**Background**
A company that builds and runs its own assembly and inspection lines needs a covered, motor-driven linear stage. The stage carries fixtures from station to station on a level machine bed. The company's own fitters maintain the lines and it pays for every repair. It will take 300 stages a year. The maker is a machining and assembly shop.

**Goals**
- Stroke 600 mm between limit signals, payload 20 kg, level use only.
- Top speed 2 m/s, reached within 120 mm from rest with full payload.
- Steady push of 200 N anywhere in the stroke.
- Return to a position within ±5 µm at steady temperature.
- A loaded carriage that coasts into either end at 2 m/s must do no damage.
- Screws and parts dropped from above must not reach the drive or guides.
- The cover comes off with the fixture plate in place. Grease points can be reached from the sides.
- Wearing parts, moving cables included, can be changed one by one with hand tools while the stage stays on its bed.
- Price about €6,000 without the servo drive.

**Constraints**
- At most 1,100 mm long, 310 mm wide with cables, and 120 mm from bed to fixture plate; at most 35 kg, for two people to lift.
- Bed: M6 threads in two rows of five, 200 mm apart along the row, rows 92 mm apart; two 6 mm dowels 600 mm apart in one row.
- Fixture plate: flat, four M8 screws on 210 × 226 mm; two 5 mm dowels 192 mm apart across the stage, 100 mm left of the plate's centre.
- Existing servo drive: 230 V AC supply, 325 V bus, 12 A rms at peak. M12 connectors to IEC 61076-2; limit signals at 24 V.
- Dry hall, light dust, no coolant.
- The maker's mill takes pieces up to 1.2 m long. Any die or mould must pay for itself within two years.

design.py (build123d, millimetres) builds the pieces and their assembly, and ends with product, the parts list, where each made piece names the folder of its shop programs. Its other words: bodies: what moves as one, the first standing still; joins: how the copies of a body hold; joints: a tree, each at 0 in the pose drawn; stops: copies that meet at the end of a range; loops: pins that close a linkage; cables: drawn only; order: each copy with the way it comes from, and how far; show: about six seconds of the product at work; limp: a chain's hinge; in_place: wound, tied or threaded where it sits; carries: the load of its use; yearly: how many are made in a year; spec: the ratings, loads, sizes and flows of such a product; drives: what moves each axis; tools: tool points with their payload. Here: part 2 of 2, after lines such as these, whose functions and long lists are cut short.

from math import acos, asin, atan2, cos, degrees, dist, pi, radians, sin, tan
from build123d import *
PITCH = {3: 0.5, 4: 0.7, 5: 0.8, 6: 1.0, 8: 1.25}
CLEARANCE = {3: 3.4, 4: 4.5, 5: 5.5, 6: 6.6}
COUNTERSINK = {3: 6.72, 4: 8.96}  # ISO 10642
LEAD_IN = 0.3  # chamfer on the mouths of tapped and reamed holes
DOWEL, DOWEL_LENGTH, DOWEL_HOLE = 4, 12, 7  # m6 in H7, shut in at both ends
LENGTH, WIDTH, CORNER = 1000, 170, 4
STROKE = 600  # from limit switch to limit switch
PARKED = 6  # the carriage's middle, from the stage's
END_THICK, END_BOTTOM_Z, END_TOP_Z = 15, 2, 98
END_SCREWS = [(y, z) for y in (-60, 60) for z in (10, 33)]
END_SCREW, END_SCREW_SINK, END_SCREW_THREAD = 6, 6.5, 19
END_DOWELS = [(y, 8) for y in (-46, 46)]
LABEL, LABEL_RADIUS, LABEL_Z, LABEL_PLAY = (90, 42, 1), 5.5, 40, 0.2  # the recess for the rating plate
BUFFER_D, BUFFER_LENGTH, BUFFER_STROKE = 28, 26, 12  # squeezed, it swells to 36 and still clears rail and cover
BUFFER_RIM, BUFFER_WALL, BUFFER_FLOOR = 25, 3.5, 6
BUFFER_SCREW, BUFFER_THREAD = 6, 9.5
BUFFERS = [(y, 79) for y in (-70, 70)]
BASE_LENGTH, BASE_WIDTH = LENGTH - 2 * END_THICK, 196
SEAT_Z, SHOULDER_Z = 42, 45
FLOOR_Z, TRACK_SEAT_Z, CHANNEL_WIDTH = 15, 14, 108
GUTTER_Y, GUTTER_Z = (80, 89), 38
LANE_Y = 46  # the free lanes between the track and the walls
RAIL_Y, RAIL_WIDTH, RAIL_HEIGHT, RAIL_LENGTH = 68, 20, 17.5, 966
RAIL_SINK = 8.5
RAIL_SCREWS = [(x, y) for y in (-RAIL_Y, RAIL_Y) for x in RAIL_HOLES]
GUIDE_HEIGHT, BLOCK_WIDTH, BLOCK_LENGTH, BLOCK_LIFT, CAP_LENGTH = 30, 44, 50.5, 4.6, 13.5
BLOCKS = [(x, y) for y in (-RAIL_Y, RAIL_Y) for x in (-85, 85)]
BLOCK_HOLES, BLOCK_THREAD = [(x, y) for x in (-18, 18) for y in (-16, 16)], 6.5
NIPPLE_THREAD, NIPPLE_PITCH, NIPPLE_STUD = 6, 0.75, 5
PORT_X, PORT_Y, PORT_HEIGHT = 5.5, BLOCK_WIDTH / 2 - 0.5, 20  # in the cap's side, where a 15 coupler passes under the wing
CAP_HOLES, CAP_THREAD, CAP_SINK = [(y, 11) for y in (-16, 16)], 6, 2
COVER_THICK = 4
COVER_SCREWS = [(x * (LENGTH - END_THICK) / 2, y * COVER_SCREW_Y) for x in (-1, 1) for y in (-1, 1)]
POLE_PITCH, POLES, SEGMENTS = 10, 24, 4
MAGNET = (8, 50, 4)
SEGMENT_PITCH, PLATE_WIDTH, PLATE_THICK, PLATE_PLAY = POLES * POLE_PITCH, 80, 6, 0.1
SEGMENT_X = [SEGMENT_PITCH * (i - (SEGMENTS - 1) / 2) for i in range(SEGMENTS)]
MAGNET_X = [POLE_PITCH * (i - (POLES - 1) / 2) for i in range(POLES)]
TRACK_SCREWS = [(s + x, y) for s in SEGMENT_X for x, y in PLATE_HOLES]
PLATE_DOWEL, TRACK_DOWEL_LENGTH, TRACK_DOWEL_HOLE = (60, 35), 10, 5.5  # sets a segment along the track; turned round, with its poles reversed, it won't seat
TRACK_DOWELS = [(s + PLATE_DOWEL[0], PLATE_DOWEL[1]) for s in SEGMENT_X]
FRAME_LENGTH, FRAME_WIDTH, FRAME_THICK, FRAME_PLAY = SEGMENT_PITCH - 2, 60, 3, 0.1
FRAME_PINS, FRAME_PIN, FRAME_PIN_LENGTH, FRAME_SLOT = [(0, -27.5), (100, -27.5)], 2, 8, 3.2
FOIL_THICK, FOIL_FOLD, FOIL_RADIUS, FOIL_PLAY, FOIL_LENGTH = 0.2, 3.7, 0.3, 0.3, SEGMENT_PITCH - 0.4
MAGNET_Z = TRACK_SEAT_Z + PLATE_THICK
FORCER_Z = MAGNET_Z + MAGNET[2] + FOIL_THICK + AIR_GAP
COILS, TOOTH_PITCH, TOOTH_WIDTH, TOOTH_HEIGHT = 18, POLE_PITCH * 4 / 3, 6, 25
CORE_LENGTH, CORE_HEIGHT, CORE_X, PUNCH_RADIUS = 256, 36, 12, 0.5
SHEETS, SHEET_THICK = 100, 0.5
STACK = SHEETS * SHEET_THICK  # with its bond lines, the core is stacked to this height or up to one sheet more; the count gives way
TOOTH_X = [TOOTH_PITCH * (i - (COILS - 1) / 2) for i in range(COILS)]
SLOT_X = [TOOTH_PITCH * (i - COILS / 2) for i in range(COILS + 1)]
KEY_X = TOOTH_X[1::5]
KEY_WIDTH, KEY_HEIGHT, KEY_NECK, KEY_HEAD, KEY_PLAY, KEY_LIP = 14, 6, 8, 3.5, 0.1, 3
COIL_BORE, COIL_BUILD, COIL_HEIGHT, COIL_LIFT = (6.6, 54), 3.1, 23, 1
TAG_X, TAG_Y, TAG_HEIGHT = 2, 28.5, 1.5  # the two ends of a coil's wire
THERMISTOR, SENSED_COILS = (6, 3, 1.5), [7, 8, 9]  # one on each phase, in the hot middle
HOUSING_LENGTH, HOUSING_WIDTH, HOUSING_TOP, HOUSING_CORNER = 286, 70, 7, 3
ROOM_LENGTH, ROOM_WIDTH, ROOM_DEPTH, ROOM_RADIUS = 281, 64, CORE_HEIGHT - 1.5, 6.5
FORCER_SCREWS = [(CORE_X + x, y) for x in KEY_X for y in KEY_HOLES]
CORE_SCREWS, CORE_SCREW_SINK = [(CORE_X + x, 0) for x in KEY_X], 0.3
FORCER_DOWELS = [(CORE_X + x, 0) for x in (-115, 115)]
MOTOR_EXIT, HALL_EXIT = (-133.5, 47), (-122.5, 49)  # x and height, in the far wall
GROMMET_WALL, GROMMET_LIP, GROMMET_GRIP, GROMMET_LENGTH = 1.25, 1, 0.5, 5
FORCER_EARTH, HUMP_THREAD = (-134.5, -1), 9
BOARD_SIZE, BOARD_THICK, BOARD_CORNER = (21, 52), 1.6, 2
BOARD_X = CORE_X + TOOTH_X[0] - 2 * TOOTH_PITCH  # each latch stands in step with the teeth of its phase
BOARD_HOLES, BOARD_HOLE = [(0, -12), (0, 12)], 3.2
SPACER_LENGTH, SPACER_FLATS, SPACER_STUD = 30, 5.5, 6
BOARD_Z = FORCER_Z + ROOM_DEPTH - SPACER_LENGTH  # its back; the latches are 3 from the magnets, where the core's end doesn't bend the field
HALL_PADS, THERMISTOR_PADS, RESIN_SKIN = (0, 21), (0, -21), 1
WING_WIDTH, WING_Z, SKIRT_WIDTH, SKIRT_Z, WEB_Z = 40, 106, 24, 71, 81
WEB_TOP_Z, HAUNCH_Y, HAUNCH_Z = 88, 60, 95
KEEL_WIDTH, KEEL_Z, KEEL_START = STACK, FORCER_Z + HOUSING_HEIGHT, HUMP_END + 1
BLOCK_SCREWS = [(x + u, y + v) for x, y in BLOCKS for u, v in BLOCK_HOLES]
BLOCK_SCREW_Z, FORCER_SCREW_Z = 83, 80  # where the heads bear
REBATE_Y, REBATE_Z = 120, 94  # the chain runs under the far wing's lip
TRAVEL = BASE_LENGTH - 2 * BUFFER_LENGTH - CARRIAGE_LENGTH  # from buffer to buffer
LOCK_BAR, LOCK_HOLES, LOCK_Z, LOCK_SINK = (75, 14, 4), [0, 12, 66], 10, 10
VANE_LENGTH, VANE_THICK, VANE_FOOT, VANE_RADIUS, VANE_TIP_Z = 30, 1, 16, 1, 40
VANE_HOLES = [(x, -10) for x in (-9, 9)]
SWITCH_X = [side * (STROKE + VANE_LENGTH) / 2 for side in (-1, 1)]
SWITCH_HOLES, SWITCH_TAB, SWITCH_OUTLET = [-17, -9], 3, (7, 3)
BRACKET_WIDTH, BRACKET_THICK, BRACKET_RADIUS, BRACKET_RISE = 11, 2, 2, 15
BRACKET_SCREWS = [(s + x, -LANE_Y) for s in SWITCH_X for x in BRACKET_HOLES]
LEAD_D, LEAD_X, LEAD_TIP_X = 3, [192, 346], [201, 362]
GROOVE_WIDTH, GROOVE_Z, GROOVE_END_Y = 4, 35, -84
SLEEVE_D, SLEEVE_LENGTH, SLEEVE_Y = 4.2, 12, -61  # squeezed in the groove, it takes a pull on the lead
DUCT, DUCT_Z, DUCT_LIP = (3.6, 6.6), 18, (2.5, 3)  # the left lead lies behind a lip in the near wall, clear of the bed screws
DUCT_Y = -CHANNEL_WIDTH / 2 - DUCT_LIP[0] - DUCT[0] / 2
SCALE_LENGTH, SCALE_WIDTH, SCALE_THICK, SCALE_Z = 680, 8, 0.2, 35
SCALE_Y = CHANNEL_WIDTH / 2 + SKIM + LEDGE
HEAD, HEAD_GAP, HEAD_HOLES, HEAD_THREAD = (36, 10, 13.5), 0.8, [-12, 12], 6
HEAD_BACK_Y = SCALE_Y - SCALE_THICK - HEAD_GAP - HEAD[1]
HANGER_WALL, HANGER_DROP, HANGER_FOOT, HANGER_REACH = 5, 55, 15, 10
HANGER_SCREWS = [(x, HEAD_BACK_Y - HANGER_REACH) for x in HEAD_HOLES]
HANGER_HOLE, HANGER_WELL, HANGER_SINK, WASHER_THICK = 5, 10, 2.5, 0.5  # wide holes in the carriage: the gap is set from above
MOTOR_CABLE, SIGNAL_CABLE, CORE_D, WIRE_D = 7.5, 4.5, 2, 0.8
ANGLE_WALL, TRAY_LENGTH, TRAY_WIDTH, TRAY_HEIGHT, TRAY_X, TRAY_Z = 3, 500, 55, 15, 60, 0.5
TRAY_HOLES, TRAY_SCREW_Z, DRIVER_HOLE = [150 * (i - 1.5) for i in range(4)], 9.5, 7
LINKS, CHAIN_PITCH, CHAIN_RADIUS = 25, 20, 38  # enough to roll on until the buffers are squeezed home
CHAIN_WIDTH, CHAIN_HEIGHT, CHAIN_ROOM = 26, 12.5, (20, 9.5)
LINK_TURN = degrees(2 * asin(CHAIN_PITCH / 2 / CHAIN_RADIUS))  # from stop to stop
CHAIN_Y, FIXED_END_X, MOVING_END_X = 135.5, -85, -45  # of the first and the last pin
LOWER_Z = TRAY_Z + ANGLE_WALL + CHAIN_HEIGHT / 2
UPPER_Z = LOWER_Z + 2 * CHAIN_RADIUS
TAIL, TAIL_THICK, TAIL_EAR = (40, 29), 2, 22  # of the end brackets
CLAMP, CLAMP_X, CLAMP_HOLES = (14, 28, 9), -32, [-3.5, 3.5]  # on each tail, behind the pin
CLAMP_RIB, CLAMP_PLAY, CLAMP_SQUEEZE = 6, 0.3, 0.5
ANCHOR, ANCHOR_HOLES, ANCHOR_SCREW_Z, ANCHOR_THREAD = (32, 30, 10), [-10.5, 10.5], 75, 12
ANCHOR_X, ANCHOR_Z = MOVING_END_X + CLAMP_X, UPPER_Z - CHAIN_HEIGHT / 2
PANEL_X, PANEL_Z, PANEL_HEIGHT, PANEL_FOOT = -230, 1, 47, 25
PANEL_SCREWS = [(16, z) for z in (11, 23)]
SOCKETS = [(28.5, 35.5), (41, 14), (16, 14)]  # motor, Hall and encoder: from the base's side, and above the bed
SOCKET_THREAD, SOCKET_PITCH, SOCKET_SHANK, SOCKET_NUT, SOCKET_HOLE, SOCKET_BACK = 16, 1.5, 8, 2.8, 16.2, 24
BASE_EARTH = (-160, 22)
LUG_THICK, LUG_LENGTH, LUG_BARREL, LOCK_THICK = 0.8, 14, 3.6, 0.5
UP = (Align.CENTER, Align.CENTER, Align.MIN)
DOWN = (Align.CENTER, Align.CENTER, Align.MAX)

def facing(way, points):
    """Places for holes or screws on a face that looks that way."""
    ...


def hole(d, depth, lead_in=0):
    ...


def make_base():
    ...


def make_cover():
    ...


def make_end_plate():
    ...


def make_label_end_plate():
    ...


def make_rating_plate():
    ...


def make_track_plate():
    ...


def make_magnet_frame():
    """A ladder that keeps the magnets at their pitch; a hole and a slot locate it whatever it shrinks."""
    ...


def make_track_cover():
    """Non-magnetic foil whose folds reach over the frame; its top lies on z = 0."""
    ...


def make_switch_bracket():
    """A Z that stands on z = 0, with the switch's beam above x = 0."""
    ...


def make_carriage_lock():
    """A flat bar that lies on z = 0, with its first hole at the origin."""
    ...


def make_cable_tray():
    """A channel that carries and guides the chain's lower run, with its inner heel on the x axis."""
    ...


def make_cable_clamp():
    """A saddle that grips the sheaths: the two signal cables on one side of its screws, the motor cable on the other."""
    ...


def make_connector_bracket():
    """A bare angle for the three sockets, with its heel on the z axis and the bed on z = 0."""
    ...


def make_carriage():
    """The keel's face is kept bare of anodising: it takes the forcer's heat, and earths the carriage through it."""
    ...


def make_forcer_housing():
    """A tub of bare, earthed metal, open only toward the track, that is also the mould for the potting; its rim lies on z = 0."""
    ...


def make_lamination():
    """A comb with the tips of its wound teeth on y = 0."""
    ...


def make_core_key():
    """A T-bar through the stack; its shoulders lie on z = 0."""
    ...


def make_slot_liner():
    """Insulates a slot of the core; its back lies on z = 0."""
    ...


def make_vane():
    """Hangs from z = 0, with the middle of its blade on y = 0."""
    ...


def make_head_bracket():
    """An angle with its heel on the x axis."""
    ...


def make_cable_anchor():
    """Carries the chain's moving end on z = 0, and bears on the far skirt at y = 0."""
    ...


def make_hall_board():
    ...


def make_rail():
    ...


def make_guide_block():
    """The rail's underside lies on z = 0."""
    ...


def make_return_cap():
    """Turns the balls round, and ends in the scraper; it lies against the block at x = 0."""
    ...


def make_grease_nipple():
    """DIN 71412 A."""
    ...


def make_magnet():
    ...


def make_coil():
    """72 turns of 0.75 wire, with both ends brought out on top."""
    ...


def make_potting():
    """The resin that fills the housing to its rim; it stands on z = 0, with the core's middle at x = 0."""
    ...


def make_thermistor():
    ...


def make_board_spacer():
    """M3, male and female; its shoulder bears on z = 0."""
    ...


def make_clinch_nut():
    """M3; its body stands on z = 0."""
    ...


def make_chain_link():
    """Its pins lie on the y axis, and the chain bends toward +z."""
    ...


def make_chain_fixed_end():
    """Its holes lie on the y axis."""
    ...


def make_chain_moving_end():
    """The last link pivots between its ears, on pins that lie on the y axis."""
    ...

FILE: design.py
def make_scale():
    with BuildPart() as tape:
        Box(SCALE_LENGTH, SCALE_THICK, SCALE_WIDTH)
    return tape.part


def make_read_head():
    """Its back lies on y = 0, and its window looks toward -y."""
    with BuildPart() as head:
        Box(*HEAD, align=(Align.CENTER, Align.MAX, Align.CENTER))
        chamfer(head.edges().filter_by(Axis.Y), 1)
        with Locations((0, -HEAD[1], 0)):
            Box(12, 0.6, 6, mode=Mode.SUBTRACT)
        with Locations((0, -HEAD[1] / 2, HEAD[2] / 2)):
            Cylinder(1.5, 0.6, align=UP)  # set-up lamp
        with Locations(facing((0, 1, 0), [(x, 0, 0) for x in HEAD_HOLES])):
            hole(3, HEAD_THREAD)
    return head.part


def make_limit_switch():
    """A fork with the beam across it at x = 0; it stands on z = 0."""
    with BuildPart() as switch:
        Box(8, 13.4, 15, align=UP)
        with Locations((0, 0, 15)):
            Box(8, 5, 7, align=DOWN, mode=Mode.SUBTRACT)
        Box(21.5, 10, SWITCH_TAB, align=(Align.MAX, Align.CENTER, Align.MIN))
        with Locations(facing((1, 0, 0), [(0, 0, SWITCH_OUTLET[1])])):
            Cylinder(2.2, SWITCH_OUTLET[0], align=UP)
        with Locations([(x, 0, SWITCH_TAB) for x in SWITCH_HOLES]):
            hole(3.2, SWITCH_TAB)
    return switch.part


def make_earth_lug():
    """A crimped ring for M4, with its barrel toward +x."""
    with BuildPart() as lug:
        with BuildSketch():
            Circle(4)
            Rectangle(LUG_LENGTH - 4, LUG_BARREL - 1, align=(Align.MIN, Align.CENTER))
            Circle(2.15, mode=Mode.SUBTRACT)
        extrude(amount=LUG_THICK)
        with Locations(facing((1, 0, 0), [(LUG_LENGTH, 0, LUG_BARREL / 2 + 0.1)])):
            Cylinder(LUG_BARREL / 2, 7, align=DOWN)
    return lug.part


def make_lock_washer():
    """DIN 6798 A for M4; its teeth bite through anodising and oxide."""
    with BuildPart() as washer:
        with BuildSketch():
            Circle(4)
            Circle(2.15, mode=Mode.SUBTRACT)
            with PolarLocations(4, 11):
                Rectangle(1.8, 0.6, mode=Mode.SUBTRACT)
        extrude(amount=LOCK_THICK)
    return washer.part


def make_grommet(cable):
    """Seals a cable's sheath into the forcer; its lip bears on z = 0."""
    with BuildPart() as grommet:
        Cylinder(cable / 2 + GROMMET_WALL + GROMMET_GRIP / 2, GROMMET_LENGTH, align=DOWN)
        Cylinder(cable / 2 + GROMMET_WALL + GROMMET_LIP, GROMMET_LIP, align=UP)
        Cylinder(cable / 2, 2 * GROMMET_LENGTH, mode=Mode.SUBTRACT)
    return grommet.part


def make_lead_grommet():
    with BuildPart() as sleeve:
        Cylinder(SLEEVE_D / 2, SLEEVE_LENGTH)
        Cylinder(LEAD_D / 2, SLEEVE_LENGTH, mode=Mode.SUBTRACT)
    return sleeve.part


def make_buffer():
    """A hollow barrel, screwed down through its floor, which stands on z = 0."""
    rim, belly = BUFFER_RIM / 2, BUFFER_D / 2
    with BuildPart() as buffer:
        with BuildSketch(Plane.XZ):
            with BuildLine():
                ThreePointArc((rim, 0), (belly, BUFFER_LENGTH / 2), (rim, BUFFER_LENGTH))
                Polyline((rim, BUFFER_LENGTH), (rim - BUFFER_WALL, BUFFER_LENGTH), (rim - BUFFER_WALL, BUFFER_FLOOR), (0, BUFFER_FLOOR), (0, 0), (rim, 0))
            make_face()
        revolve(axis=Axis.Z)
        with Locations((0, 0, BUFFER_FLOOR)):
            hole(CLEARANCE[BUFFER_SCREW], BUFFER_FLOOR)
    return buffer.part


def make_socket(pins, pin_d, cable):
    """M12 x 1 to IEC 61076-2, with its key, moulded onto its cable. It goes in from behind the panel, where its hexagon bears on z = 0."""
    mouth = SOCKET_SHANK + 10
    with BuildPart() as socket:
        with BuildSketch():
            RegularPolygon(9, 6, major_radius=False)
        extrude(amount=-3)
        with BuildSketch(Plane.XZ):
            Polygon((0, -SOCKET_BACK), (cable / 2 + 1, -SOCKET_BACK), (7, 8 - SOCKET_BACK), (7, 0), (0, 0), align=None)
        revolve(axis=Axis.Z)
        Cylinder(SOCKET_THREAD / 2, SOCKET_SHANK, align=UP)
        Cylinder(6, mouth, align=UP)
        with Locations((0, 0, mouth)):
            hole(9.5, 8, LEAD_IN)
        with Locations((0, 0, mouth - 8)):
            with PolarLocations(2.9, pins, 180 / pins):
                Cylinder(pin_d / 2, 6, align=UP)
            with Locations((4.6, 0)):
                Box(1.4, 1.2, 7, align=UP)
    return socket.part


def make_socket_nut():
    with BuildPart() as nut:
        with BuildSketch():
            RegularPolygon(9.5, 6, major_radius=False)
            Circle(SOCKET_THREAD / 2, mode=Mode.SUBTRACT)
        extrude(amount=SOCKET_NUT)
    return nut.part


def make_screw(kind, d, length):
    """ISO 4762 cap, ISO 7380 button or ISO 10642 countersunk head."""
    r, key = d / 2, {3: 2, 4: 2.5, 5: 3, 6: 4}[d]
    if kind == "ISO4762":
        rim, top, key = 0.75 * d + 0.5, d, {3: 2.5, 4: 3, 5: 4, 6: 5}[d]
        head = [(r, 0), (rim, 0), (rim, 0.9 * top), (rim - 0.1 * top, top)]
    elif kind == "ISO7380":
        rim, top = 0.95 * d, 0.55 * d
        head = [(r, 0), (rim, 0), (rim, 0.15 * top), (0.75 * rim, 0.65 * top), (0.45 * rim, top)]
    else:
        rim, top = COUNTERSINK[d] / 2, 0
        head = [(r, r - rim), (rim, 0)]
    with BuildPart() as screw:
        with BuildSketch(Plane.XZ):
            Polygon((0, -length), (r - 0.12 * d, -length), (r, 0.12 * d - length), *head, (0, top), align=None)
        revolve(axis=Axis.Z)
        with BuildSketch(Plane.XY.offset(top)):
            RegularPolygon(key / 2, 6, major_radius=False)
        extrude(amount=-0.4 * d, mode=Mode.SUBTRACT)
    return screw.part


def make_dowel(d, length):
    """ISO 2338."""
    with BuildPart() as dowel:
        Cylinder(d / 2, length, align=UP)
        chamfer(dowel.edges().filter_by(GeomType.CIRCLE), d / 10)
    return dowel.part


def make_washer():
    """ISO 7089 M3."""
    with BuildPart() as washer:
        Cylinder(3.5, WASHER_THICK, align=UP)
        Cylinder(1.6, WASHER_THICK, align=UP, mode=Mode.SUBTRACT)
    return washer.part


# ======== The chain's shape ========

def chain_pins(place):
    """x and z of each pin, from the first, with the carriage's middle at that place: along the tray, round the bend, and back above."""
    reach = place + MOVING_END_X - FIXED_END_X
    bend = (LINKS * CHAIN_PITCH - pi * CHAIN_RADIUS + reach) / 2

    def at(run):
        turn = min(max((run - bend) / CHAIN_RADIUS, 0), pi)
        return min(run, bend) + CHAIN_RADIUS * sin(turn) - max(run - bend - pi * CHAIN_RADIUS, 0), CHAIN_RADIUS * (1 - cos(turn))

    for _ in range(5):  # links are chords of the bend, which shifts until the last pin meets its bracket
        run, pins = 0, [(0, 0)]
        for _ in range(LINKS):
            for _ in range(5):
                run += CHAIN_PITCH - dist(at(run), pins[-1])
            pins.append(at(run))
        bend += (reach - pins[-1][0]) / 2
    return pins


def link_slopes(place):
    pins = chain_pins(place)
    return [abs(degrees(atan2(b[1] - a[1], b[0] - a[0]))) for a, b in zip(pins, pins[1:])]


def link_bends(place):
    slopes = link_slopes(place)
    return [b - a for a, b in zip([0] + slopes, slopes)]


PINS = [(FIXED_END_X + x, CHAIN_Y, LOWER_Z + z) for x, z in chain_pins(PARKED)]
LINK_PLACES = [Pos(*pin) * Rot(0, -slope, 0) for pin, slope in zip(PINS, link_slopes(PARKED))]

# Class 10.9; all but the earth and lock screws are set with medium thread lock.
SCREWS = {
    "Rail screw": ("ISO4762", 5, 20), "End screw": ("ISO4762", END_SCREW, 25), "Block screw": ("ISO4762", 5, 16), "Forcer screw": ("ISO4762", 5, 25),
    "Buffer screw": ("ISO4762", BUFFER_SCREW, 14), "Track screw": ("ISO4762", 4, 14), "Anchor screw": ("ISO4762", 4, 40), "Lock screw": ("ISO4762", 4, 20),
    "Cover screw": ("ISO10642", 4, 12), "Core screw": ("ISO10642", 4, 12), "Head screw": ("ISO10642", 3, 10),
    "Earth screw": ("ISO7380", 4, 8), "Connector screw": ("ISO7380", 4, 10), "Tray screw": ("ISO7380", 3, 10), "Hanger screw": ("ISO7380", 3, 10),
    "Clamp screw": ("ISO7380", 3, 14), "Bracket screw": ("ISO7380", 3, 8), "Switch screw": ("ISO7380", 3, 8),
    "Vane screw": ("ISO7380", 3, 6), "Board screw": ("ISO7380", 3, 6), "Return cap screw": ("ISO7380", 3, 16),
}

if __name__ == "__main__":
    screw = {name: make_screw(*size) for name, size in SCREWS.items()}
    rail, block, cap, nipple, buffer = make_rail(), make_guide_block(), make_return_cap(), make_grease_nipple(), make_buffer()
    track_plate, frame, magnet, foil = make_track_plate(), make_magnet_frame(), make_magnet(), make_track_cover()
    lamination, key, liner, coil, thermistor = make_lamination(), make_core_key(), make_slot_liner(), make_coil(), make_thermistor()
    clinch_nut, socket_nut, spacer, link = make_clinch_nut(), make_socket_nut(), make_board_spacer(), make_chain_link()
    bracket, switch, clamp, lug = make_switch_bracket(), make_limit_switch(), make_cable_clamp(), make_earth_lug()
    dowel, track_dowel, pin = make_dowel(DOWEL, DOWEL_LENGTH), make_dowel(DOWEL, TRACK_DOWEL_LENGTH), make_dowel(FRAME_PIN, FRAME_PIN_LENGTH)
    washer, lock_washer, sleeve = make_washer(), make_lock_washer(), make_lead_grommet()

    flip, about, to_x, to_y = Rot(180, 0, 0), Rot(0, 0, 180), Rot(0, 90, 0), Rot(-90, 0, 0)
    left, right = ends = [Rot(0, 0, turn) * Pos(BASE_LENGTH / 2, 0, 0) for turn in (180, 0)]
    buffers = [end * Pos(0, y, z) * to_x * flip for end in ends for y, z in BUFFERS]
    segments = [Pos(x, 0, MAGNET_Z) for x in SEGMENT_X]
    switches = [Pos(x, -LANE_Y, FLOOR_Z) for x in SWITCH_X]
    tray = Pos(TRAY_X, BASE_WIDTH / 2, TRAY_Z)
    panel = Pos(PANEL_X, BASE_WIDTH / 2, 0)
    lock = Pos(0, -BASE_WIDTH / 2, LOCK_Z) * Rot(90, 0, 0)
    sockets = [panel * Pos(ANGLE_WALL, y, z) * to_x * flip for y, z in SOCKETS]
    slide = Pos(PARKED, 0, 0)
    blocks = [slide * Pos(x, y, SEAT_Z) * Rot(0, 0, 180 if x < 0 else 0) for x, y in BLOCKS]
    caps = [at * Rot(0, 0, turn) * Pos(BLOCK_LENGTH / 2, 0, 0) for at in blocks for turn in (0, 180)]
    ports = [at * Pos(PORT_X, 0, PORT_HEIGHT) * Rot(-90 if x * y > 0 else 90, 0, 0) * Pos(0, 0, PORT_Y) for at, (x, y) in zip(caps[::2], BLOCKS)]
    forcer = slide * Pos(0, 0, FORCER_Z)
    exits = [forcer * Pos(x, HOUSING_WIDTH / 2, z) * to_y for x, z in (MOTOR_EXIT, HALL_EXIT)]
    core = forcer * Pos(CORE_X, 0, 0)
    board = slide * Pos(BOARD_X, 0, BOARD_Z) * Rot(0, 180, 0)
    vane = slide * Pos(0, -LANE_Y, WEB_Z)
    hanger = slide * Pos(0, HEAD_BACK_Y, WEB_Z) * about
    anchor = slide * Pos(ANCHOR_X, REBATE_Y, ANCHOR_Z)
    chain_ends = [Pos(*PINS[0]), slide * Pos(MOVING_END_X, CHAIN_Y, UPPER_Z)]
    clamps = [at * Pos(CLAMP_X, 0, TAIL_THICK - CHAIN_HEIGHT / 2) for at in chain_ends]
    lugs = [Pos(BASE_EARTH[0], BASE_WIDTH / 2, BASE_EARTH[1]) * to_y * about, forcer * Pos(*FORCER_EARTH, ROOM_DEPTH) * Rot(0, 0, 90) * flip]

    assembly = Compound(children=[
        Pos(0, 0, 0) * make_base(),  # Base-1
        Pos(0, 0, END_TOP_Z) * make_cover(),  # Cover-1
        *[Pos(x, y, END_TOP_Z + COVER_THICK) * screw["Cover screw"] for x, y in COVER_SCREWS],  # Cover screw
        left * make_label_end_plate(),  # Label end plate-1
        left * Pos(END_THICK - LABEL[2], 0, LABEL_Z) * Plane.YZ.location * make_rating_plate(),  # Rating plate-1
        right * make_end_plate(),  # End plate-1
        *[end * Pos(END_THICK - END_SCREW_SINK, y, z) * to_x * screw["End screw"] for end in ends for y, z in END_SCREWS],  # End screw
        *[end * Pos(-DOWEL_LENGTH / 2, y, z) * to_x * dowel for end in ends for y, z in END_DOWELS],  # End dowel
        *[at * buffer for at in buffers],  # Buffer
        *[at * Pos(0, 0, BUFFER_FLOOR) * screw["Buffer screw"] for at in buffers],  # Buffer screw
        *[Pos(0, y, SEAT_Z) * rail for y in (-RAIL_Y, RAIL_Y)],  # Rail
        *[Pos(x, y, SEAT_Z + RAIL_HEIGHT - RAIL_SINK) * screw["Rail screw"] for x, y in RAIL_SCREWS],  # Rail screw
        *[Pos(x, y, TRACK_SEAT_Z - TRACK_DOWEL_LENGTH / 2) * track_dowel for x, y in TRACK_DOWELS],  # Track dowel
        *[at * Pos(0, 0, -PLATE_THICK) * track_plate for at in segments],  # Track plate
        *[at * Pos(x, y, FRAME_THICK - FRAME_PIN_LENGTH) * pin for at in segments for x, y in FRAME_PINS],  # Frame pin
        *[at * frame for at in segments],  # Magnet frame
        *[at * Pos(x, 0, MAGNET[2] / 2) * Rot(180 * (i % 2), 0, 0) * magnet for at in segments for i, x in enumerate(MAGNET_X)],  # Magnet
        *[at * Pos(0, 0, MAGNET[2] + FOIL_THICK) * foil for at in segments],  # Track cover
        *[Pos(x, y, MAGNET_Z) * screw["Track screw"] for x, y in TRACK_SCREWS],  # Track screw
        *[at * bracket for at in switches],  # Switch bracket
        *[at * Pos(x, 0, BRACKET_RISE - BRACKET_THICK) * flip * clinch_nut for at in switches for x in SWITCH_HOLES],  # Clinch nut
        *[Pos(x, y, FLOOR_Z + BRACKET_THICK) * screw["Bracket screw"] for x, y in BRACKET_SCREWS],  # Bracket screw
        *[at * Pos(0, 0, BRACKET_RISE) * switch for at in switches],  # Limit switch
        *[at * Pos(x, 0, BRACKET_RISE + SWITCH_TAB) * screw["Switch screw"] for at in switches for x in SWITCH_HOLES],  # Switch screw
        *[Pos(x, SLEEVE_Y, GROOVE_Z + SLEEVE_D / 2) * to_y * sleeve for x in LEAD_X],  # Lead grommet
        Pos(0, SCALE_Y - SCALE_THICK / 2, SCALE_Z) * make_scale(),  # Scale-1
        tray * make_cable_tray(),  # Cable tray-1
        *[tray * Pos(x, ANGLE_WALL, TRAY_SCREW_Z - TRAY_Z) * to_y * screw["Tray screw"] for x in TRAY_HOLES],  # Tray screw
        chain_ends[0] * make_chain_fixed_end(),  # Chain fixed end-1
        *[at * link for at in LINK_PLACES],  # Chain link
        chain_ends[1] * make_chain_moving_end(),  # Chain moving end-1
        *[at * clamp for at in clamps],  # Cable clamp
        *[at * Pos(x, 0, CLAMP[2]) * screw["Clamp screw"] for at in clamps for x in CLAMP_HOLES],  # Clamp screw
        panel * make_connector_bracket(),  # Connector bracket-1
        *[panel * Pos(x, ANGLE_WALL, z) * to_y * screw["Connector screw"] for x, z in PANEL_SCREWS],  # Connector screw
        sockets[0] * make_socket(4, 1.5, MOTOR_CABLE),  # Motor socket-1
        sockets[1] * make_socket(8, 0.8, SIGNAL_CABLE),  # Hall socket-1
        sockets[2] * make_socket(12, 0.6, SIGNAL_CABLE),  # Encoder socket-1
        *[at * Pos(0, 0, ANGLE_WALL) * socket_nut for at in sockets],  # Socket nut
        *[at * lock_washer for at in lugs],  # Lock washer
        *[at * Pos(0, 0, LOCK_THICK) * lug for at in lugs],  # Earth lug
        *[at * Pos(0, 0, LOCK_THICK + LUG_THICK) * screw["Earth screw"] for at in lugs],  # Earth screw
        lock * make_carriage_lock(),  # Carriage lock-1
        *[lock * Pos(x, 0, LOCK_BAR[2]) * screw["Lock screw"] for x in LOCK_HOLES],  # Lock screw
        slide * make_carriage(),  # Carriage-1
        *[at * block for at in blocks],  # Guide block
        *[at * cap for at in caps],  # Return cap
        *[at * Pos(CAP_LENGTH - CAP_SINK, y, z) * to_x * screw["Return cap screw"] for at in caps for y, z in CAP_HOLES],  # Return cap screw
        *[at * nipple for at in ports],  # Grease nipple
        *[slide * Pos(x, y, BLOCK_SCREW_Z) * screw["Block screw"] for x, y in BLOCK_SCREWS],  # Block screw
        forcer * make_forcer_housing(),  # Forcer housing-1
        exits[0] * make_grommet(MOTOR_CABLE),  # Exit grommet-1
        exits[1] * make_grommet(SIGNAL_CABLE),  # Hall grommet-1
        *[slide * Pos(x, y, KEEL_Z - DOWEL_LENGTH / 2) * dowel for x, y in FORCER_DOWELS],  # Forcer dowel
        *[slide * Pos(x, y, FORCER_SCREW_Z) * screw["Forcer screw"] for x, y in FORCER_SCREWS],  # Forcer screw
        *[core * Pos(0, STACK / 2 - i * SHEET_THICK, 0) * Rot(90, 0, 0) * lamination for i in range(SHEETS)],  # Lamination
        *[core * Pos(x, 0, CORE_HEIGHT - KEY_LIP) * key for x in KEY_X],  # Core key
        *[slide * Pos(x, y, KEEL_Z - CORE_SCREW_SINK) * screw["Core screw"] for x, y in CORE_SCREWS],  # Core screw
        *[core * Pos(x, 0, TOOTH_HEIGHT) * liner for x in SLOT_X],  # Slot liner
        *[core * Pos(x, 0, COIL_LIFT) * coil for x in TOOTH_X],  # Coil
        *[core * Pos(TOOTH_X[i], -TAG_Y, COIL_LIFT + COIL_HEIGHT) * thermistor for i in SENSED_COILS],  # Thermistor
        core * make_potting(),  # Potting-1
        *[board * Pos(x, y, -SPACER_LENGTH) * spacer for x, y in BOARD_HOLES],  # Board spacer
        board * make_hall_board(),  # Hall board-1
        *[board * Pos(x, y, BOARD_THICK) * screw["Board screw"] for x, y in BOARD_HOLES],  # Board screw
        vane * make_vane(),  # Vane-1
        *[vane * Pos(x, y, -VANE_THICK) * flip * screw["Vane screw"] for x, y in VANE_HOLES],  # Vane screw
        hanger * make_head_bracket(),  # Head bracket-1
        hanger * Pos(0, 0, SCALE_Z - WEB_Z) * make_read_head(),  # Read head-1
        *[hanger * Pos(x, HANGER_WALL, SCALE_Z - WEB_Z) * to_y * screw["Head screw"] for x in HEAD_HOLES],  # Head screw
        *[slide * Pos(x, y, WEB_TOP_Z - HANGER_SINK) * washer for x, y in HANGER_SCREWS],  # Hanger washer
        *[slide * Pos(x, y, WEB_TOP_Z - HANGER_SINK + WASHER_THICK) * screw["Hanger screw"] for x, y in HANGER_SCREWS],  # Hanger screw
        anchor * make_cable_anchor(),  # Cable anchor-1
        *[anchor * Pos(x, ANCHOR[1], ANCHOR_SCREW_Z - ANCHOR_Z) * to_y * screw["Anchor screw"] for x in ANCHOR_HOLES],  # Anchor screw
    ])


# ======== Cables ========

def laid(body, d, corners, shift=0):
    """Points and directions of a cable that runs from corner to corner, bent to three diameters."""
    points = [Vector(corner) + Vector(shift, 0, 0) for corner in corners]
    ways = [(b - a).normalized() for a, b in zip(points, points[1:])]
    spots = [(points[0], ways[0])]
    for corner, before, after in zip(points[1:], ways, ways[1:]):
        reach = 3 * d * tan(radians(before.get_angle(after)) / 2)
        spots += [(corner - before * reach, before), (corner + after * reach, after)]
    return [[body, [round(v, 2) for v in point], [round(v, 3) for v in way]] for point, way in spots + [(points[-1], ways[-1])]]


SOCKET_X = PANEL_X + ANGLE_WALL + SOCKET_BACK  # where the cables leave the sockets
EXIT_Y = HOUSING_WIDTH / 2 - GROMMET_LENGTH  # where the sheaths end, inside the forcer
WELL_Y = EXIT_Y - 8
NOTCH_Z = WEB_Z - 2.5  # where the cables turn out of the skirt's notch
TAG_Z = FORCER_Z + COIL_LIFT + COIL_HEIGHT + TAG_HEIGHT
GALLERY = [(TAG_Y - 1.8, TAG_Z + 3), (TAG_Y + 1.8, TAG_Z + 3), (TAG_Y, TAG_Z + 6)]  # y and z of each phase beside the yoke
EARTH_Z = LOCK_THICK + LUG_BARREL / 2 + 0.1


def line(k, d, clamped, lane, inside):
    """Cable k in one length, from its socket through both clamps and the chain to its load. Clamped and lane count from the chain's middle."""
    (y, z), held, lift = SOCKETS[k], CHAIN_Y + clamped, TAIL_THICK + (d - CHAIN_HEIGHT) / 2
    fixed, moving, half = FIXED_END_X + CLAMP_X, MOVING_END_X + CLAMP_X, CLAMP[0] / 2
    socket, (x, _, _) = (BASE_WIDTH / 2 + y, z), inside[0]
    before = laid("base", d, [(SOCKET_X, *socket), (SOCKET_X + 12, *socket), (fixed - 20, held, LOWER_Z + lift), (fixed + half, held, LOWER_Z + lift)])
    frames = [("base", Pos(*PINS[0]) * Pos(-CHAIN_PITCH, 0, 0)), *[(f"link {i}", at) for i, at in enumerate(LINK_PLACES, 1)]]
    links = [laid(body, d, [(at * Pos(CHAIN_PITCH / 2 + u, lane, 0)).position for u in (0, 1)])[0] for body, at in frames]
    after = laid("carriage", d, [(moving + half, held, UPPER_Z + lift), (moving - 20, held, UPPER_Z + lift), (x, held, NOTCH_Z), *inside], PARKED)
    return {"d": d, "finish": "black rubber", "through": before + links + after}


def into_forcer(x, height):
    return [(x, RAIL_Y - RAIL_WIDTH, FORCER_Z + height), (x, EXIT_Y, FORCER_Z + height)]


def potted(d, colour, corners):
    return {"d": d, "finish": colour, "through": laid("carriage", d, corners, PARKED)}


def motor_core(k, colour, tail):
    """Core k, from the end of the motor cable's sheath down the well."""
    x, z = MOTOR_EXIT[0] + CORE_D * (0.5 - k % 2), FORCER_Z + MOTOR_EXIT[1] + CORE_D * (k // 2 - 0.5)
    return potted(CORE_D, colour, [(x, EXIT_Y + CORE_D, z), (x, WELL_Y - CORE_D * (k // 2), z), *tail(x)])


def to_phase(k):
    (y, z), tag = GALLERY[k], CORE_X + TOOTH_X[k] - TAG_X
    return lambda x: [(x, y, z - 1), (tag - 6, y, z - 1), (tag, TAG_Y, TAG_Z)]


def to_lug(x):
    z = FORCER_Z + ROOM_DEPTH - EARTH_Z
    return [(x, WELL_Y - CORE_D, z), (FORCER_EARTH[0], FORCER_EARTH[1] + LUG_LENGTH, z)]


def coil_link(a, b, phase):
    """The wire from the end of coil a to coil b."""
    start, end, (y, z) = CORE_X + TOOTH_X[a] + TAG_X, CORE_X + TOOTH_X[b] + TAG_X * (-1 if b - a == 3 else 1), GALLERY[phase]
    return potted(WIRE_D, "copper", [(start, TAG_Y, TAG_Z), (start, y, z + 2), (end, y, z + 2), (end, TAG_Y, TAG_Z)])


def thermistor_wires():
    """From the Hall board through the three beads in series, and back above them."""
    beads, half, z, pad = [CORE_X + TOOTH_X[i] for i in SENSED_COILS], THERMISTOR[0] / 2, TAG_Z - THERMISTOR[2] / 2, THERMISTOR_PADS[1]
    home = lambda way, height: [(BOARD_X + way, -TAG_Y, height), (BOARD_X + way, pad, BOARD_Z + 5), (BOARD_X + way, pad, BOARD_Z)]
    return [potted(WIRE_D, "white rubber", corners) for corners in (
        [(beads[0] - half, -TAG_Y, z), *home(1, z)], *[[(a + half, -TAG_Y, z), (b - half, -TAG_Y, z)] for a, b in zip(beads, beads[1:])],
        [(beads[-1] + half, -TAG_Y, z), (beads[-1] + 2 * half, -TAG_Y, z), (beads[-1] + 2 * half, -TAG_Y, z + 5), *home(-1, z + 5)])]


def in_duct(start, end):
    """From the lane over the duct's lip, along its floor, and out again."""
    over, floor = DUCT_Z + (DUCT_LIP[1] + DUCT[1]) / 2, DUCT_Z + DUCT[0] / 2
    return [(start, -LANE_Y - 3, over), (start + 15, DUCT_Y, over), (start + 30, DUCT_Y, floor),
            (end - 60, DUCT_Y, floor), (end - 45, DUCT_Y, over), (end - 25, 1 - LANE_Y, over)]


def switch_lead(k, inside):
    """From a switch through its groove, over the base's lip and down to the bed."""
    x, low, high, outside = LEAD_X[k], GROOVE_Z + SLEEVE_D / 2, SEAT_Z + LEAD_D / 2 + 0.3, -BASE_WIDTH / 2 - 8
    outlet = (SWITCH_X[k] + SWITCH_OUTLET[0], -LANE_Y, FLOOR_Z + BRACKET_RISE + SWITCH_OUTLET[1])
    corners = [outlet, (outlet[0] + 8, *outlet[1:]), *inside, (x, 1 - LANE_Y, low), (x, -RAIL_Y - 2, low), (x, 2 - GUTTER_Y[1], high),
               (x, outside, high), (x + 3, outside, high / 2 + 3), (LEAD_TIP_X[k], outside - 1, LEAD_D)]
    return {"d": LEAD_D, "finish": "black rubber", "through": laid("base", LEAD_D, corners)}


HEAD_Y, GAP_Y = HEAD_BACK_Y + HEAD[1] / 2, HOUSING_WIDTH / 2 + 4  # the encoder's cable climbs in the gap between forcer and block
CROSSING_X, CROSSING_Z = HALL_EXIT[0] + 7, FORCER_Z + HALL_EXIT[1]


# ======== The product ========

def copies(name, first, last=None):
    """The copies 1 to first, or first to last."""
    return [f"{name}-{i}" for i in (range(first, last + 1) if last else range(1, first + 1))]


def put(names, way=(0, 0, 1), travel=60):
    return {"put": [names] if isinstance(names, str) else names, "from": list(way), "travel": travel}


def made(name, material, finish, **more):
    return {name: {"folder": name.lower().replace(" ", "_"), "material": material, "finish": finish, **more}}


def bought(name, what, material, finish, grams, **more):
    return {name: {"bought": what, "material": material, "finish": finish, "grams": grams, **more}}


def thread(male, d, start, end, pitch=None):
    return {"male": male, "d": d, "pitch": pitch or PITCH[d], "from": list(start), "to": list(end)}


def segment_steps(k):
    return [{"put": [f"Track plate-{k + 1}"]}, put(copies("Frame pin", 2 * k + 1, 2 * k + 2), travel=15), put(f"Magnet frame-{k + 1}", travel=15),
            put(copies("Magnet", POLES * k + 1, POLES * (k + 1)), travel=15), put(f"Track cover-{k + 1}", travel=15)]


def block_parts(k):
    return [f"Guide block-{k + 1}", *copies("Return cap", 2 * k + 1, 2 * k + 2), *copies("Return cap screw", 4 * k + 1, 4 * k + 4), f"Grease nipple-{k + 1}"]


def rolled_aside(way):
    """The carriage stands at that end of its rails."""
    return {"aside": {name: [way * STROKE / 2 - PARKED, 0, 0] for name in SLIDE}}


def track_half(way, first):
    """Two segments go into the half of the track that the carriage has left."""
    return [*[step for k in (first, first + 1) for step in (
        {"group": f"segment {k + 1}", "steps": segment_steps(k)}, {**put(f"@segment {k + 1}"), **rolled_aside(-way)})],
        {**put(copies("Track screw", 8 * first + 1, 8 * first + 16)), **rolled_aside(-way)}]


def move(start, end, seconds):
    count = round(4 * abs(end - start) / CHAIN_PITCH)
    times = [seconds * acos(1 - 2 * i / count) / pi for i in range(count + 1)]
    places = [start + (end - start) * i / count for i in range(1, count + 1)]
    return [{"move": {"travel": round(place - PARKED, 3), **{f"chain {i}": round(bend - drawn, 3) for i, (bend, drawn) in enumerate(zip(link_bends(place), BENDS), 1)}},
             "seconds": round(b - a, 4), "steady": True} for place, a, b in zip(places, times, times[1:])]


GUIDE = "recirculating ball block size 20, light preload, with return caps, scrapers and grease nipple"
CHAIN = f"energy chain, 20 x 9.5 inside, pitch {CHAIN_PITCH}, radius {CHAIN_RADIUS}, {LINKS} links that snap open, with two end brackets"
SOCKET = "M12 panel connector for rear mounting, moulded onto its chain cable"
SOCKET_THREADS = [thread(True, SOCKET_THREAD, (0, 0, SOCKET_SHANK), (0, 0, 0), SOCKET_PITCH)]

BELOW, NEAR, FAR, LEFT, RIGHT = (0, 0, -1), (0, -1, 0), (0, 1, 0), (-1, 0, 0), (1, 0, 0)
LOW, HIGH = -TRAVEL / 2 - PARKED, TRAVEL / 2 - PARKED
BENDS = link_bends(PARKED)
STATIONS = [STROKE * (i / 3 - 0.5) for i in range(4)]
SLIDE = [
    "Carriage-1", *[part for k in range(4) for part in block_parts(k)], *copies("Block screw", 16),
    "Forcer housing-1", "Exit grommet-1", "Hall grommet-1", *copies("Forcer dowel", 2), *copies("Forcer screw", 8),
    *copies("Lamination", SHEETS), *copies("Core key", 4), *copies("Core screw", 4), *copies("Slot liner", COILS + 1), *copies("Coil", COILS), *copies("Thermistor", 3),
    "Lock washer-2", "Earth lug-2", "Earth screw-2", *copies("Board spacer", 2), "Hall board-1", *copies("Board screw", 2), "Potting-1",
    "Vane-1", *copies("Vane screw", 2), "Head bracket-1", "Read head-1", *copies("Head screw", 2), *copies("Hanger washer", 2), *copies("Hanger screw", 2),
    "Cable anchor-1", *copies("Anchor screw", 2)]

product = {
    "name": "Covered linear motor stage",
    "yearly": 300,
    "pieces": {
        **made("Base", "aluminium 6063-T6", "aluminium"),
        **made("Cover", "aluminium 6063-T6", "#8b8583 anodised aluminium"),
        **made("End plate", "aluminium 6061-T6", "#19191b anodised aluminium"),
        **made("Label end plate", "aluminium 6061-T6", "#19191b anodised aluminium"),
        **made("Rating plate", "aluminium 5052-H32", "aluminium"),
        **made("Track plate", "mild steel S235", "nickel"),
        **made("Magnet frame", "PA6-GF30", "black plastic"),
        **made("Track cover", "stainless steel 304", "stainless steel"),
        **made("Switch bracket", "steel DC01", "zinc steel"),
        **made("Cable tray", "aluminium 6063-T6", "aluminium"),
        **made("Cable clamp", "PA6", "black plastic"),
        **made("Connector bracket", "aluminium 6063-T6", "aluminium"),
        **made("Carriage", "aluminium 6061-T6", "aluminium"),
        **made("Forcer housing", "aluminium 6061-T6", "aluminium"),
        **made("Lamination", "electrical steel M400-50A", "steel"),
        **made("Core key", "mild steel S235", "zinc steel"),
        **made("Slot liner", "PET", "white plastic"),
        **made("Vane", "steel DC01", "zinc steel"),
        **made("Carriage lock", "mild steel S235", "zinc steel"),
        **made("Head bracket", "aluminium 6063-T6", "aluminium"),
        **made("Cable anchor", "aluminium 6061-T6", "aluminium"),
        **made("Hall board", "FR4", "green plastic"),
        **{name: {"bought": f"{kind} M{d}x{length}", "finish": "zinc steel"} for name, (kind, d, length) in SCREWS.items()},
        **bought("Rail", "profile rail size 20, hardened, ground and black-chromed, 966 long, drilled to order at 83", "steel", "blackened steel", 2130),
        **bought("Guide block", GUIDE, "steel", "steel", 270, threads=[
            *[thread(False, 5, (x, y, GUIDE_HEIGHT), (x, y, GUIDE_HEIGHT - BLOCK_THREAD)) for x, y in BLOCK_HOLES],
            *[thread(False, 3, (way * BLOCK_LENGTH / 2, y, z), (way * (BLOCK_LENGTH / 2 - CAP_THREAD), y, z)) for way in (-1, 1) for y, z in CAP_HOLES]]),
        **bought("Return cap", GUIDE, "acetal (POM)", "black plastic", 13,
                 threads=[thread(False, NIPPLE_THREAD, (PORT_X, way * PORT_Y, PORT_HEIGHT), (PORT_X, way * (PORT_Y - NIPPLE_STUD - 1), PORT_HEIGHT), NIPPLE_PITCH) for way in (-1, 1)]),
        **bought("Return cap screw", GUIDE, "steel", "blackened steel", 1, threads=[thread(True, 3, (0, 0, 0), (0, 0, -SCREWS["Return cap screw"][2]))]),
        **bought("Grease nipple", GUIDE, "steel", "zinc steel", 3, threads=[thread(True, NIPPLE_THREAD, (0, 0, 0), (0, 0, -NIPPLE_STUD), NIPPLE_PITCH)]),
        **bought("Magnet", "NdFeB magnet N42SH 50 x 8 x 4, nickel plated", "NdFeB", "nickel", 12),
        **bought("Coil", "self-bonded coil, wound to order: 72 turns of 0.75 enamelled copper wire, class 180, 4 A", "copper", "copper", 37),
        **bought("Potting", "heat-conducting epoxy potting resin, class F", "epoxy", "black plastic", 210),
        **bought("Thermistor", "PTC thermistor 120 C, DIN 44082, one bead of a triplet, in a sleeve of reinforced insulation", "epoxy", "black plastic", 0.06),
        **bought("Board spacer", "hexagon spacer M3 x 30, male and female", "brass", "nickel", 6, threads=[
            thread(True, 3, (0, 0, 0), (0, 0, -SPACER_STUD)), thread(False, 3, (0, 0, SPACER_LENGTH), (0, 0, SPACER_LENGTH - SPACER_STUD - 1))]),
        **bought("Chain link", CHAIN, "PA6-GF30", "black plastic", 2.5),
        **bought("Chain fixed end", CHAIN, "PA6-GF30", "black plastic", 3.5),
        **bought("Chain moving end", CHAIN, "PA6-GF30", "black plastic", 3.5),
        **bought("Scale", "self-adhesive steel tape scale 8 x 680, 20 um pitch, with index mark", "stainless steel", "gold", 9),
        **bought("Read head", "optical encoder read head, 1 um, 5 V 0.15 A, RS-422", "aluminium", "black paint", 12,
                 threads=[thread(False, 3, (x, 0, 0), (x, -HEAD_THREAD, 0)) for x in HEAD_HOLES]),
        **bought("Limit switch", "slotted photoelectric sensor, 5 mm slot, 24 V 50 mA, with three-core lead and a loose M12 plug to wire on", "PBT", "black plastic", 4),
        **bought("Earth lug", "crimp ring terminal M4, 0.75 mm2", "copper", "tin", 1),
        **bought("Lock washer", "toothed lock washer DIN 6798 A M4", "stainless steel", "stainless steel", 0.14),
        **bought("Exit grommet", "push-in sealing grommet for a 7.5 cable in a 10 hole", "EPDM", "black rubber", 0.3),
        **bought("Hall grommet", "push-in sealing grommet for a 4.5 cable in a 7 hole", "EPDM", "black rubber", 0.2),
        **bought("Lead grommet", "strain relief sleeve 3 x 4.2 x 12", "EPDM", "black rubber", 0.1),
        **bought("Buffer", f"hollow elastomer profile damper {BUFFER_D} x {BUFFER_LENGTH} for an M6 screw, stroke {BUFFER_STROKE}, 29 J, 46 J in an emergency", "TPE", "black rubber", 11),
        **bought("Motor socket", f"{SOCKET}, S-coded, 3 + PE, 630 V 12 A, with an earth lead", "brass", "nickel", 26, threads=SOCKET_THREADS),
        **bought("Hall socket", f"{SOCKET}, A-coded, 8 ways, 30 V 2 A, screen on the shell", "brass", "nickel", 22, threads=SOCKET_THREADS),
        **bought("Encoder socket", f"{SOCKET}, A-coded, 12 ways, 30 V 1.5 A, screen on the shell", "brass", "nickel", 22, threads=SOCKET_THREADS),
        **bought("Socket nut", "lock nut M16 x 1.5 for panel connectors, 19 across flats", "brass", "nickel", 3,
                 threads=[thread(False, SOCKET_THREAD, (0, 0, 0), (0, 0, SOCKET_NUT), SOCKET_PITCH)]),
        "Clinch nut": {"bought": "CLINCH M3"},
        **{name: {"bought": f"ISO2338 {DOWEL}x{DOWEL_LENGTH}"} for name in ("End dowel", "Forcer dowel")},
        "Track dowel": {"bought": f"ISO2338 {DOWEL}x{TRACK_DOWEL_LENGTH}"},
        "Frame pin": {"bought": f"ISO2338 {FRAME_PIN}x{FRAME_PIN_LENGTH}"},
        "Hanger washer": {"bought": "ISO7089 M3"},
    },
    "bodies": {
        "base": ["Base-1"],
        "carriage": [*SLIDE, "Chain moving end-1", "Cable clamp-2", *copies("Clamp screw", 3, 4)],
        **{f"link {i}": [f"Chain link-{i}"] for i in range(1, LINKS + 1)},
    },
    "joins": [
        ["Scale-1", "Base-1", "glue"], ["Rating plate-1", "Label end plate-1", "glue"],
        ["Exit grommet-1", "Forcer housing-1", "press"], ["Hall grommet-1", "Forcer housing-1", "press"],
        *[[f"Clinch nut-{i + 1}", f"Switch bracket-{i // 2 + 1}", "press"] for i in range(4)],
        *[[name, "Base-1", "press"] for name in copies("Track dowel", SEGMENTS)],
        *[[f"Magnet-{i + 1}", f"Track plate-{i // POLES + 1}", "glue"] for i in range(POLES * SEGMENTS)],
        *[[f"Magnet frame-{k + 1}", f"Track plate-{k + 1}", "glue"] for k in range(SEGMENTS)],
        *[[f"Track cover-{i // POLES + 1}", f"Magnet-{i + 1}", "glue"] for i in range(POLES * SEGMENTS)],
        *[[f"Lamination-{i}", f"Lamination-{i + 1}", "glue"] for i in range(1, SHEETS)],
        *[[name, "Potting-1", "glue"] for name in ["Forcer housing-1", "Lamination-1", f"Lamination-{SHEETS}", *copies("Coil", COILS), *copies("Slot liner", COILS + 1)]],
        *[[f"Thermistor-{k}", f"Coil-{i + 1}", "glue"] for k, i in enumerate(SENSED_COILS, 1)],
    ],
    "joints": [
        {"name": "travel", "type": "slide", "on": "base", "moves": "carriage", "at": [PARKED, -RAIL_Y, SEAT_Z + RAIL_HEIGHT / 2], "axis": [1, 0, 0], "range": [LOW, HIGH]},
        *[{"name": f"chain {i + 1}", "type": "hinge", "on": f"link {i}" if i else "base", "moves": f"link {i + 1}", "at": list(PINS[i]), "axis": list(NEAR),
           "range": [round(-bend, 3), round(LINK_TURN - bend, 3)], "limp": True} for i, bend in enumerate(BENDS)],
    ],
    "loops": [{"between": [f"link {LINKS}", "carriage"], "at": [PARKED + MOVING_END_X, CHAIN_Y, UPPER_Z], "axis": list(NEAR)}],
    # The drive's own position limits brake the carriage in time; the limit switches back them up, and the buffers take a coasting overrun.
    "stops": [{"joint": "travel", "at": LOW, "between": ["Carriage-1", "Buffer-2"]}, {"joint": "travel", "at": HIGH, "between": ["Carriage-1", "Buffer-3"]}],
    # Direct drive: 68 N/A warm up to the rated 4 A, falling to 63 N/A at 12 A, for one second, as the teeth saturate.
    "drives": [{"joint": "travel", "by": ["Magnet-49", "Coil-9"], "rated": 236, "peak": 628, "speed": 2000, "brake": False}],
    "tools": [{"on": "Carriage-1", "at": [PARKED, 0, WING_Z], "payload_kg": 20}],
    "carries": [{"on": ["Carriage-1"], "newtons": 200}],
    # Supplies, all from the servo drive in its cabinet, which takes 230 V AC, fuses them and limits the motor's current:
    #   325 V bus, 4 A rms, 12 A peak: motor socket, motor cable (4 x 0.75 mm2, screened and sheathed), eighteen coils in star. Every joint is moulded in or potted.
    #   Earth: motor socket, a lead to the base's lug, and the motor cable's fourth core and screen to the lug in the forcer housing.
    #     Screws draw the core's bare back and the carriage's bare keel onto the bare housing. No other piece comes near a live part.
    #   5 V, 0.02 A: Hall socket, Hall cable (6 x 0.08 mm2, screened), Hall board; three Hall signals and the thermistors' go back.
    #   5 V, 0.15 A: encoder socket, encoder cable (four pairs in one screen), read head; A, B and index go back.
    #   24 V, 0.03 A: each limit switch by its own three-core lead and M12 plug, to an input that reads a broken lead as a trip.
    # The three cables are chain grade, for bends of five diameters. Each comes made up with its socket, and is laid into the opened chain and clamps.
    # There is no brake and no fan. The stop button, at the cabinet, brakes under control and then opens both safe-torque-off channels.
    "cables": [
        line(0, MOTOR_CABLE, (CLAMP_RIB + CLAMP_PLAY + MOTOR_CABLE) / 2, 5.5, into_forcer(*MOTOR_EXIT)),
        line(1, SIGNAL_CABLE, -(CLAMP_RIB + CLAMP_PLAY + SIGNAL_CABLE) / 2, -2.5, into_forcer(*HALL_EXIT)),
        line(2, SIGNAL_CABLE, -(CLAMP_RIB + CLAMP_PLAY + 3 * SIGNAL_CABLE) / 2, -7.4, [
            (CROSSING_X, RAIL_Y, CROSSING_Z), (CROSSING_X, GAP_Y, CROSSING_Z), (-90, GAP_Y, CROSSING_Z), (-62, GAP_Y, SCALE_Z),
            (-50, GAP_Y, SCALE_Z), (-28, HEAD_Y, SCALE_Z), (-HEAD[0] / 2, HEAD_Y, SCALE_Z)]),
        *[motor_core(k, "black rubber", to_phase(k)) for k in range(3)],
        motor_core(3, "green rubber", to_lug),
        {"d": CORE_D, "finish": "green rubber", "through": laid("base", CORE_D, [
            (SOCKET_X - 6, BASE_WIDTH / 2 + SOCKETS[0][0] - 6, SOCKETS[0][1]), (SOCKET_X + 2, BASE_WIDTH / 2 + SOCKETS[0][0] - 10, SOCKETS[0][1]),
            (BASE_EARTH[0] - LUG_LENGTH - 8, BASE_WIDTH / 2 + EARTH_Z, BASE_EARTH[1]), (BASE_EARTH[0] - LUG_LENGTH, BASE_WIDTH / 2 + EARTH_Z, BASE_EARTH[1])])},
        potted(CORE_D, "white rubber", [(HALL_EXIT[0], EXIT_Y, CROSSING_Z), (HALL_EXIT[0], HALL_PADS[1], CROSSING_Z), (HALL_EXIT[0], HALL_PADS[1], BOARD_Z + 18),
                                        (BOARD_X, HALL_PADS[1], BOARD_Z + 6), (BOARD_X, HALL_PADS[1], BOARD_Z)]),
        *[coil_link(i, i + 3, i % 3) for i in range(COILS - 3)],
        *[coil_link(i, i + 1, i % 3) for i in (COILS - 3, COILS - 2)],
        *thermistor_wires(),
        switch_lead(0, in_duct(SWITCH_X[0] + 30, LEAD_X[0])),
        switch_lead(1, []),
    ],
    "order": [
        {"put": ["Base-1"]},
        put(copies("End dowel", 2), LEFT, 15), put(copies("End dowel", 3, 4), RIGHT, 15), put(copies("Track dowel", SEGMENTS)), put("Scale-1", NEAR, 20),
        *[step for k in (1, 2) for step in (
            {"group": f"bracket {k}", "steps": [{"put": [f"Switch bracket-{k}"]}, put(copies("Clinch nut", 2 * k - 1, 2 * k), BELOW, 10)]}, put(f"@bracket {k}"))],
        # The switches' leads are laid now; the switches hang on them until the track is in.
        put(copies("Bracket screw", 4)), put(copies("Lead grommet", 2), travel=20),
        # Each rail is clamped against its shoulder while its screws are tightened; then the blocks run on, one at a time.
        put(copies("Rail", 2)), put(copies("Rail screw", 24)),
        *[put(block_parts(k), RIGHT if x > 0 else LEFT, RAIL_LENGTH / 2) for k, (x, _) in enumerate(BLOCKS)],
        {"group": "core", "steps": [
            {"put": ["Lamination-1"]}, *[put(name, NEAR, 10) for name in copies("Lamination", 2, SHEETS)],
            put(copies("Core key", 4), FAR), put(copies("Slot liner", COILS + 1), BELOW, 35), put(copies("Coil", COILS), BELOW, 35), put(copies("Thermistor", 3), travel=20)]},
        # The core is screwed into its seat and all is wired before the pour, rim up; waxed screws keep the eight forcer holes and their threads free.
        {"group": "forcer", "steps": [
            {"put": ["Forcer housing-1"]}, put(copies("Forcer dowel", 2), travel=15), put(["Exit grommet-1", "Hall grommet-1"], FAR, 15),
            put("Lock washer-2", BELOW), put("Earth lug-2", BELOW), put("Earth screw-2", BELOW), put(copies("Board spacer", 2), BELOW),
            put("@core", BELOW), put(copies("Core screw", 4)), put("Hall board-1", BELOW), put(copies("Board screw", 2), BELOW),
            {"put": ["Potting-1"], "in_place": "poured"}]},
        {"group": "slide", "steps": [
            {"put": ["Carriage-1"]}, put("Vane-1", BELOW), put(copies("Vane screw", 2), BELOW), put("@forcer", BELOW), put(copies("Forcer screw", 8)),
            put("Cable anchor-1", FAR), put(copies("Anchor screw", 2), FAR)]},
        # With no magnet in the base yet, the carriage is lowered onto the blocks: the near ones are tightened against the datum edge, then the far ones where they stand.
        put("@slide", travel=100), put(copies("Block screw", 8)), put(copies("Block screw", 9, 16)),
        # The head is pushed against a shim on the scale while its screws are tightened.
        {"group": "head", "steps": [{"put": ["Head bracket-1"]}, put("Read head-1", FAR, 20), put(copies("Head screw", 2), NEAR, 20)]},
        put("@head", RIGHT, 200), put(copies("Hanger washer", 2)), put(copies("Hanger screw", 2)),
        *track_half(-1, 0), *track_half(1, 2), put(copies("Limit switch", 2)), put(copies("Switch screw", 4)),
        put("Cable tray-1", FAR, 20), put(copies("Tray screw", len(TRAY_HOLES)), FAR, 70), put("Connector bracket-1", FAR, 20), put(copies("Connector screw", 2), FAR, 70),
        put("Lock washer-1", FAR), put("Earth lug-1", FAR), put("Earth screw-1", FAR),
        {"group": "chain", "steps": [{"put": ["Chain fixed end-1"]}, *[{"put": [name], "in_place": "opened"} for name in [*copies("Chain link", LINKS), "Chain moving end-1"]]]},
        put("@chain", RIGHT, TRAY_LENGTH),
        put(["Motor socket-1", "Hall socket-1", "Encoder socket-1"], RIGHT, 20), put(copies("Socket nut", 3), LEFT, 30),
        put("Cable clamp-1", travel=30), put("Cable clamp-2", LEFT, 90), put(copies("Clamp screw", 4), travel=30),
        {"group": "left end", "steps": [
            {"put": ["Label end plate-1"]}, put("Rating plate-1", LEFT, 10), put(copies("Buffer", 2), RIGHT, 30), put(copies("Buffer screw", 2), RIGHT, 40)]},
        put("@left end", LEFT), put(copies("End screw", 4), LEFT, 40),
        {"group": "right end", "steps": [{"put": ["End plate-1"]}, put(copies("Buffer", 3, 4), LEFT, 30), put(copies("Buffer screw", 3, 4), LEFT, 40)]},
        put("@right end", RIGHT), put(copies("End screw", 5, 8), RIGHT, 40),
        put("Carriage lock-1", NEAR), put(copies("Lock screw", 3), NEAR, 40),
        # The cover's edges run in the wings' grooves, so it slides in from the right.
        put("Cover-1", RIGHT, LENGTH), put(copies("Cover screw", 4), travel=30),
    ],
    "show": [
        *move(PARKED, STATIONS[0], 1.2), *[step for a, b in zip(STATIONS, STATIONS[1:]) for step in move(a, b, 0.8)],
        *move(STATIONS[-1], STATIONS[0], 1.4), *move(STATIONS[0], PARKED, 1),
    ],
    "spec": {
        "size": [LENGTH, None, WING_Z],
        "volts": 230,
        "grams": 27500,
        "work": [{"drive": "travel", "by": "motor", "out": "travel", "travel": STROKE, "newtons": 200, "rated": 236}],
        "loads": [{"on": "Carriage-1", "newtons": 2000, "way": [0, 0, -1], "at": [PARKED + CORE_X, 0, WEB_TOP_Z]},  # magnetic pull and payload
                  {"on": "End plate-1", "newtons": 7000, "way": [1, 0, 0], "at": [BASE_LENGTH / 2, 0, BUFFERS[0][1]]}],  # an overrun into the buffers
    },
}
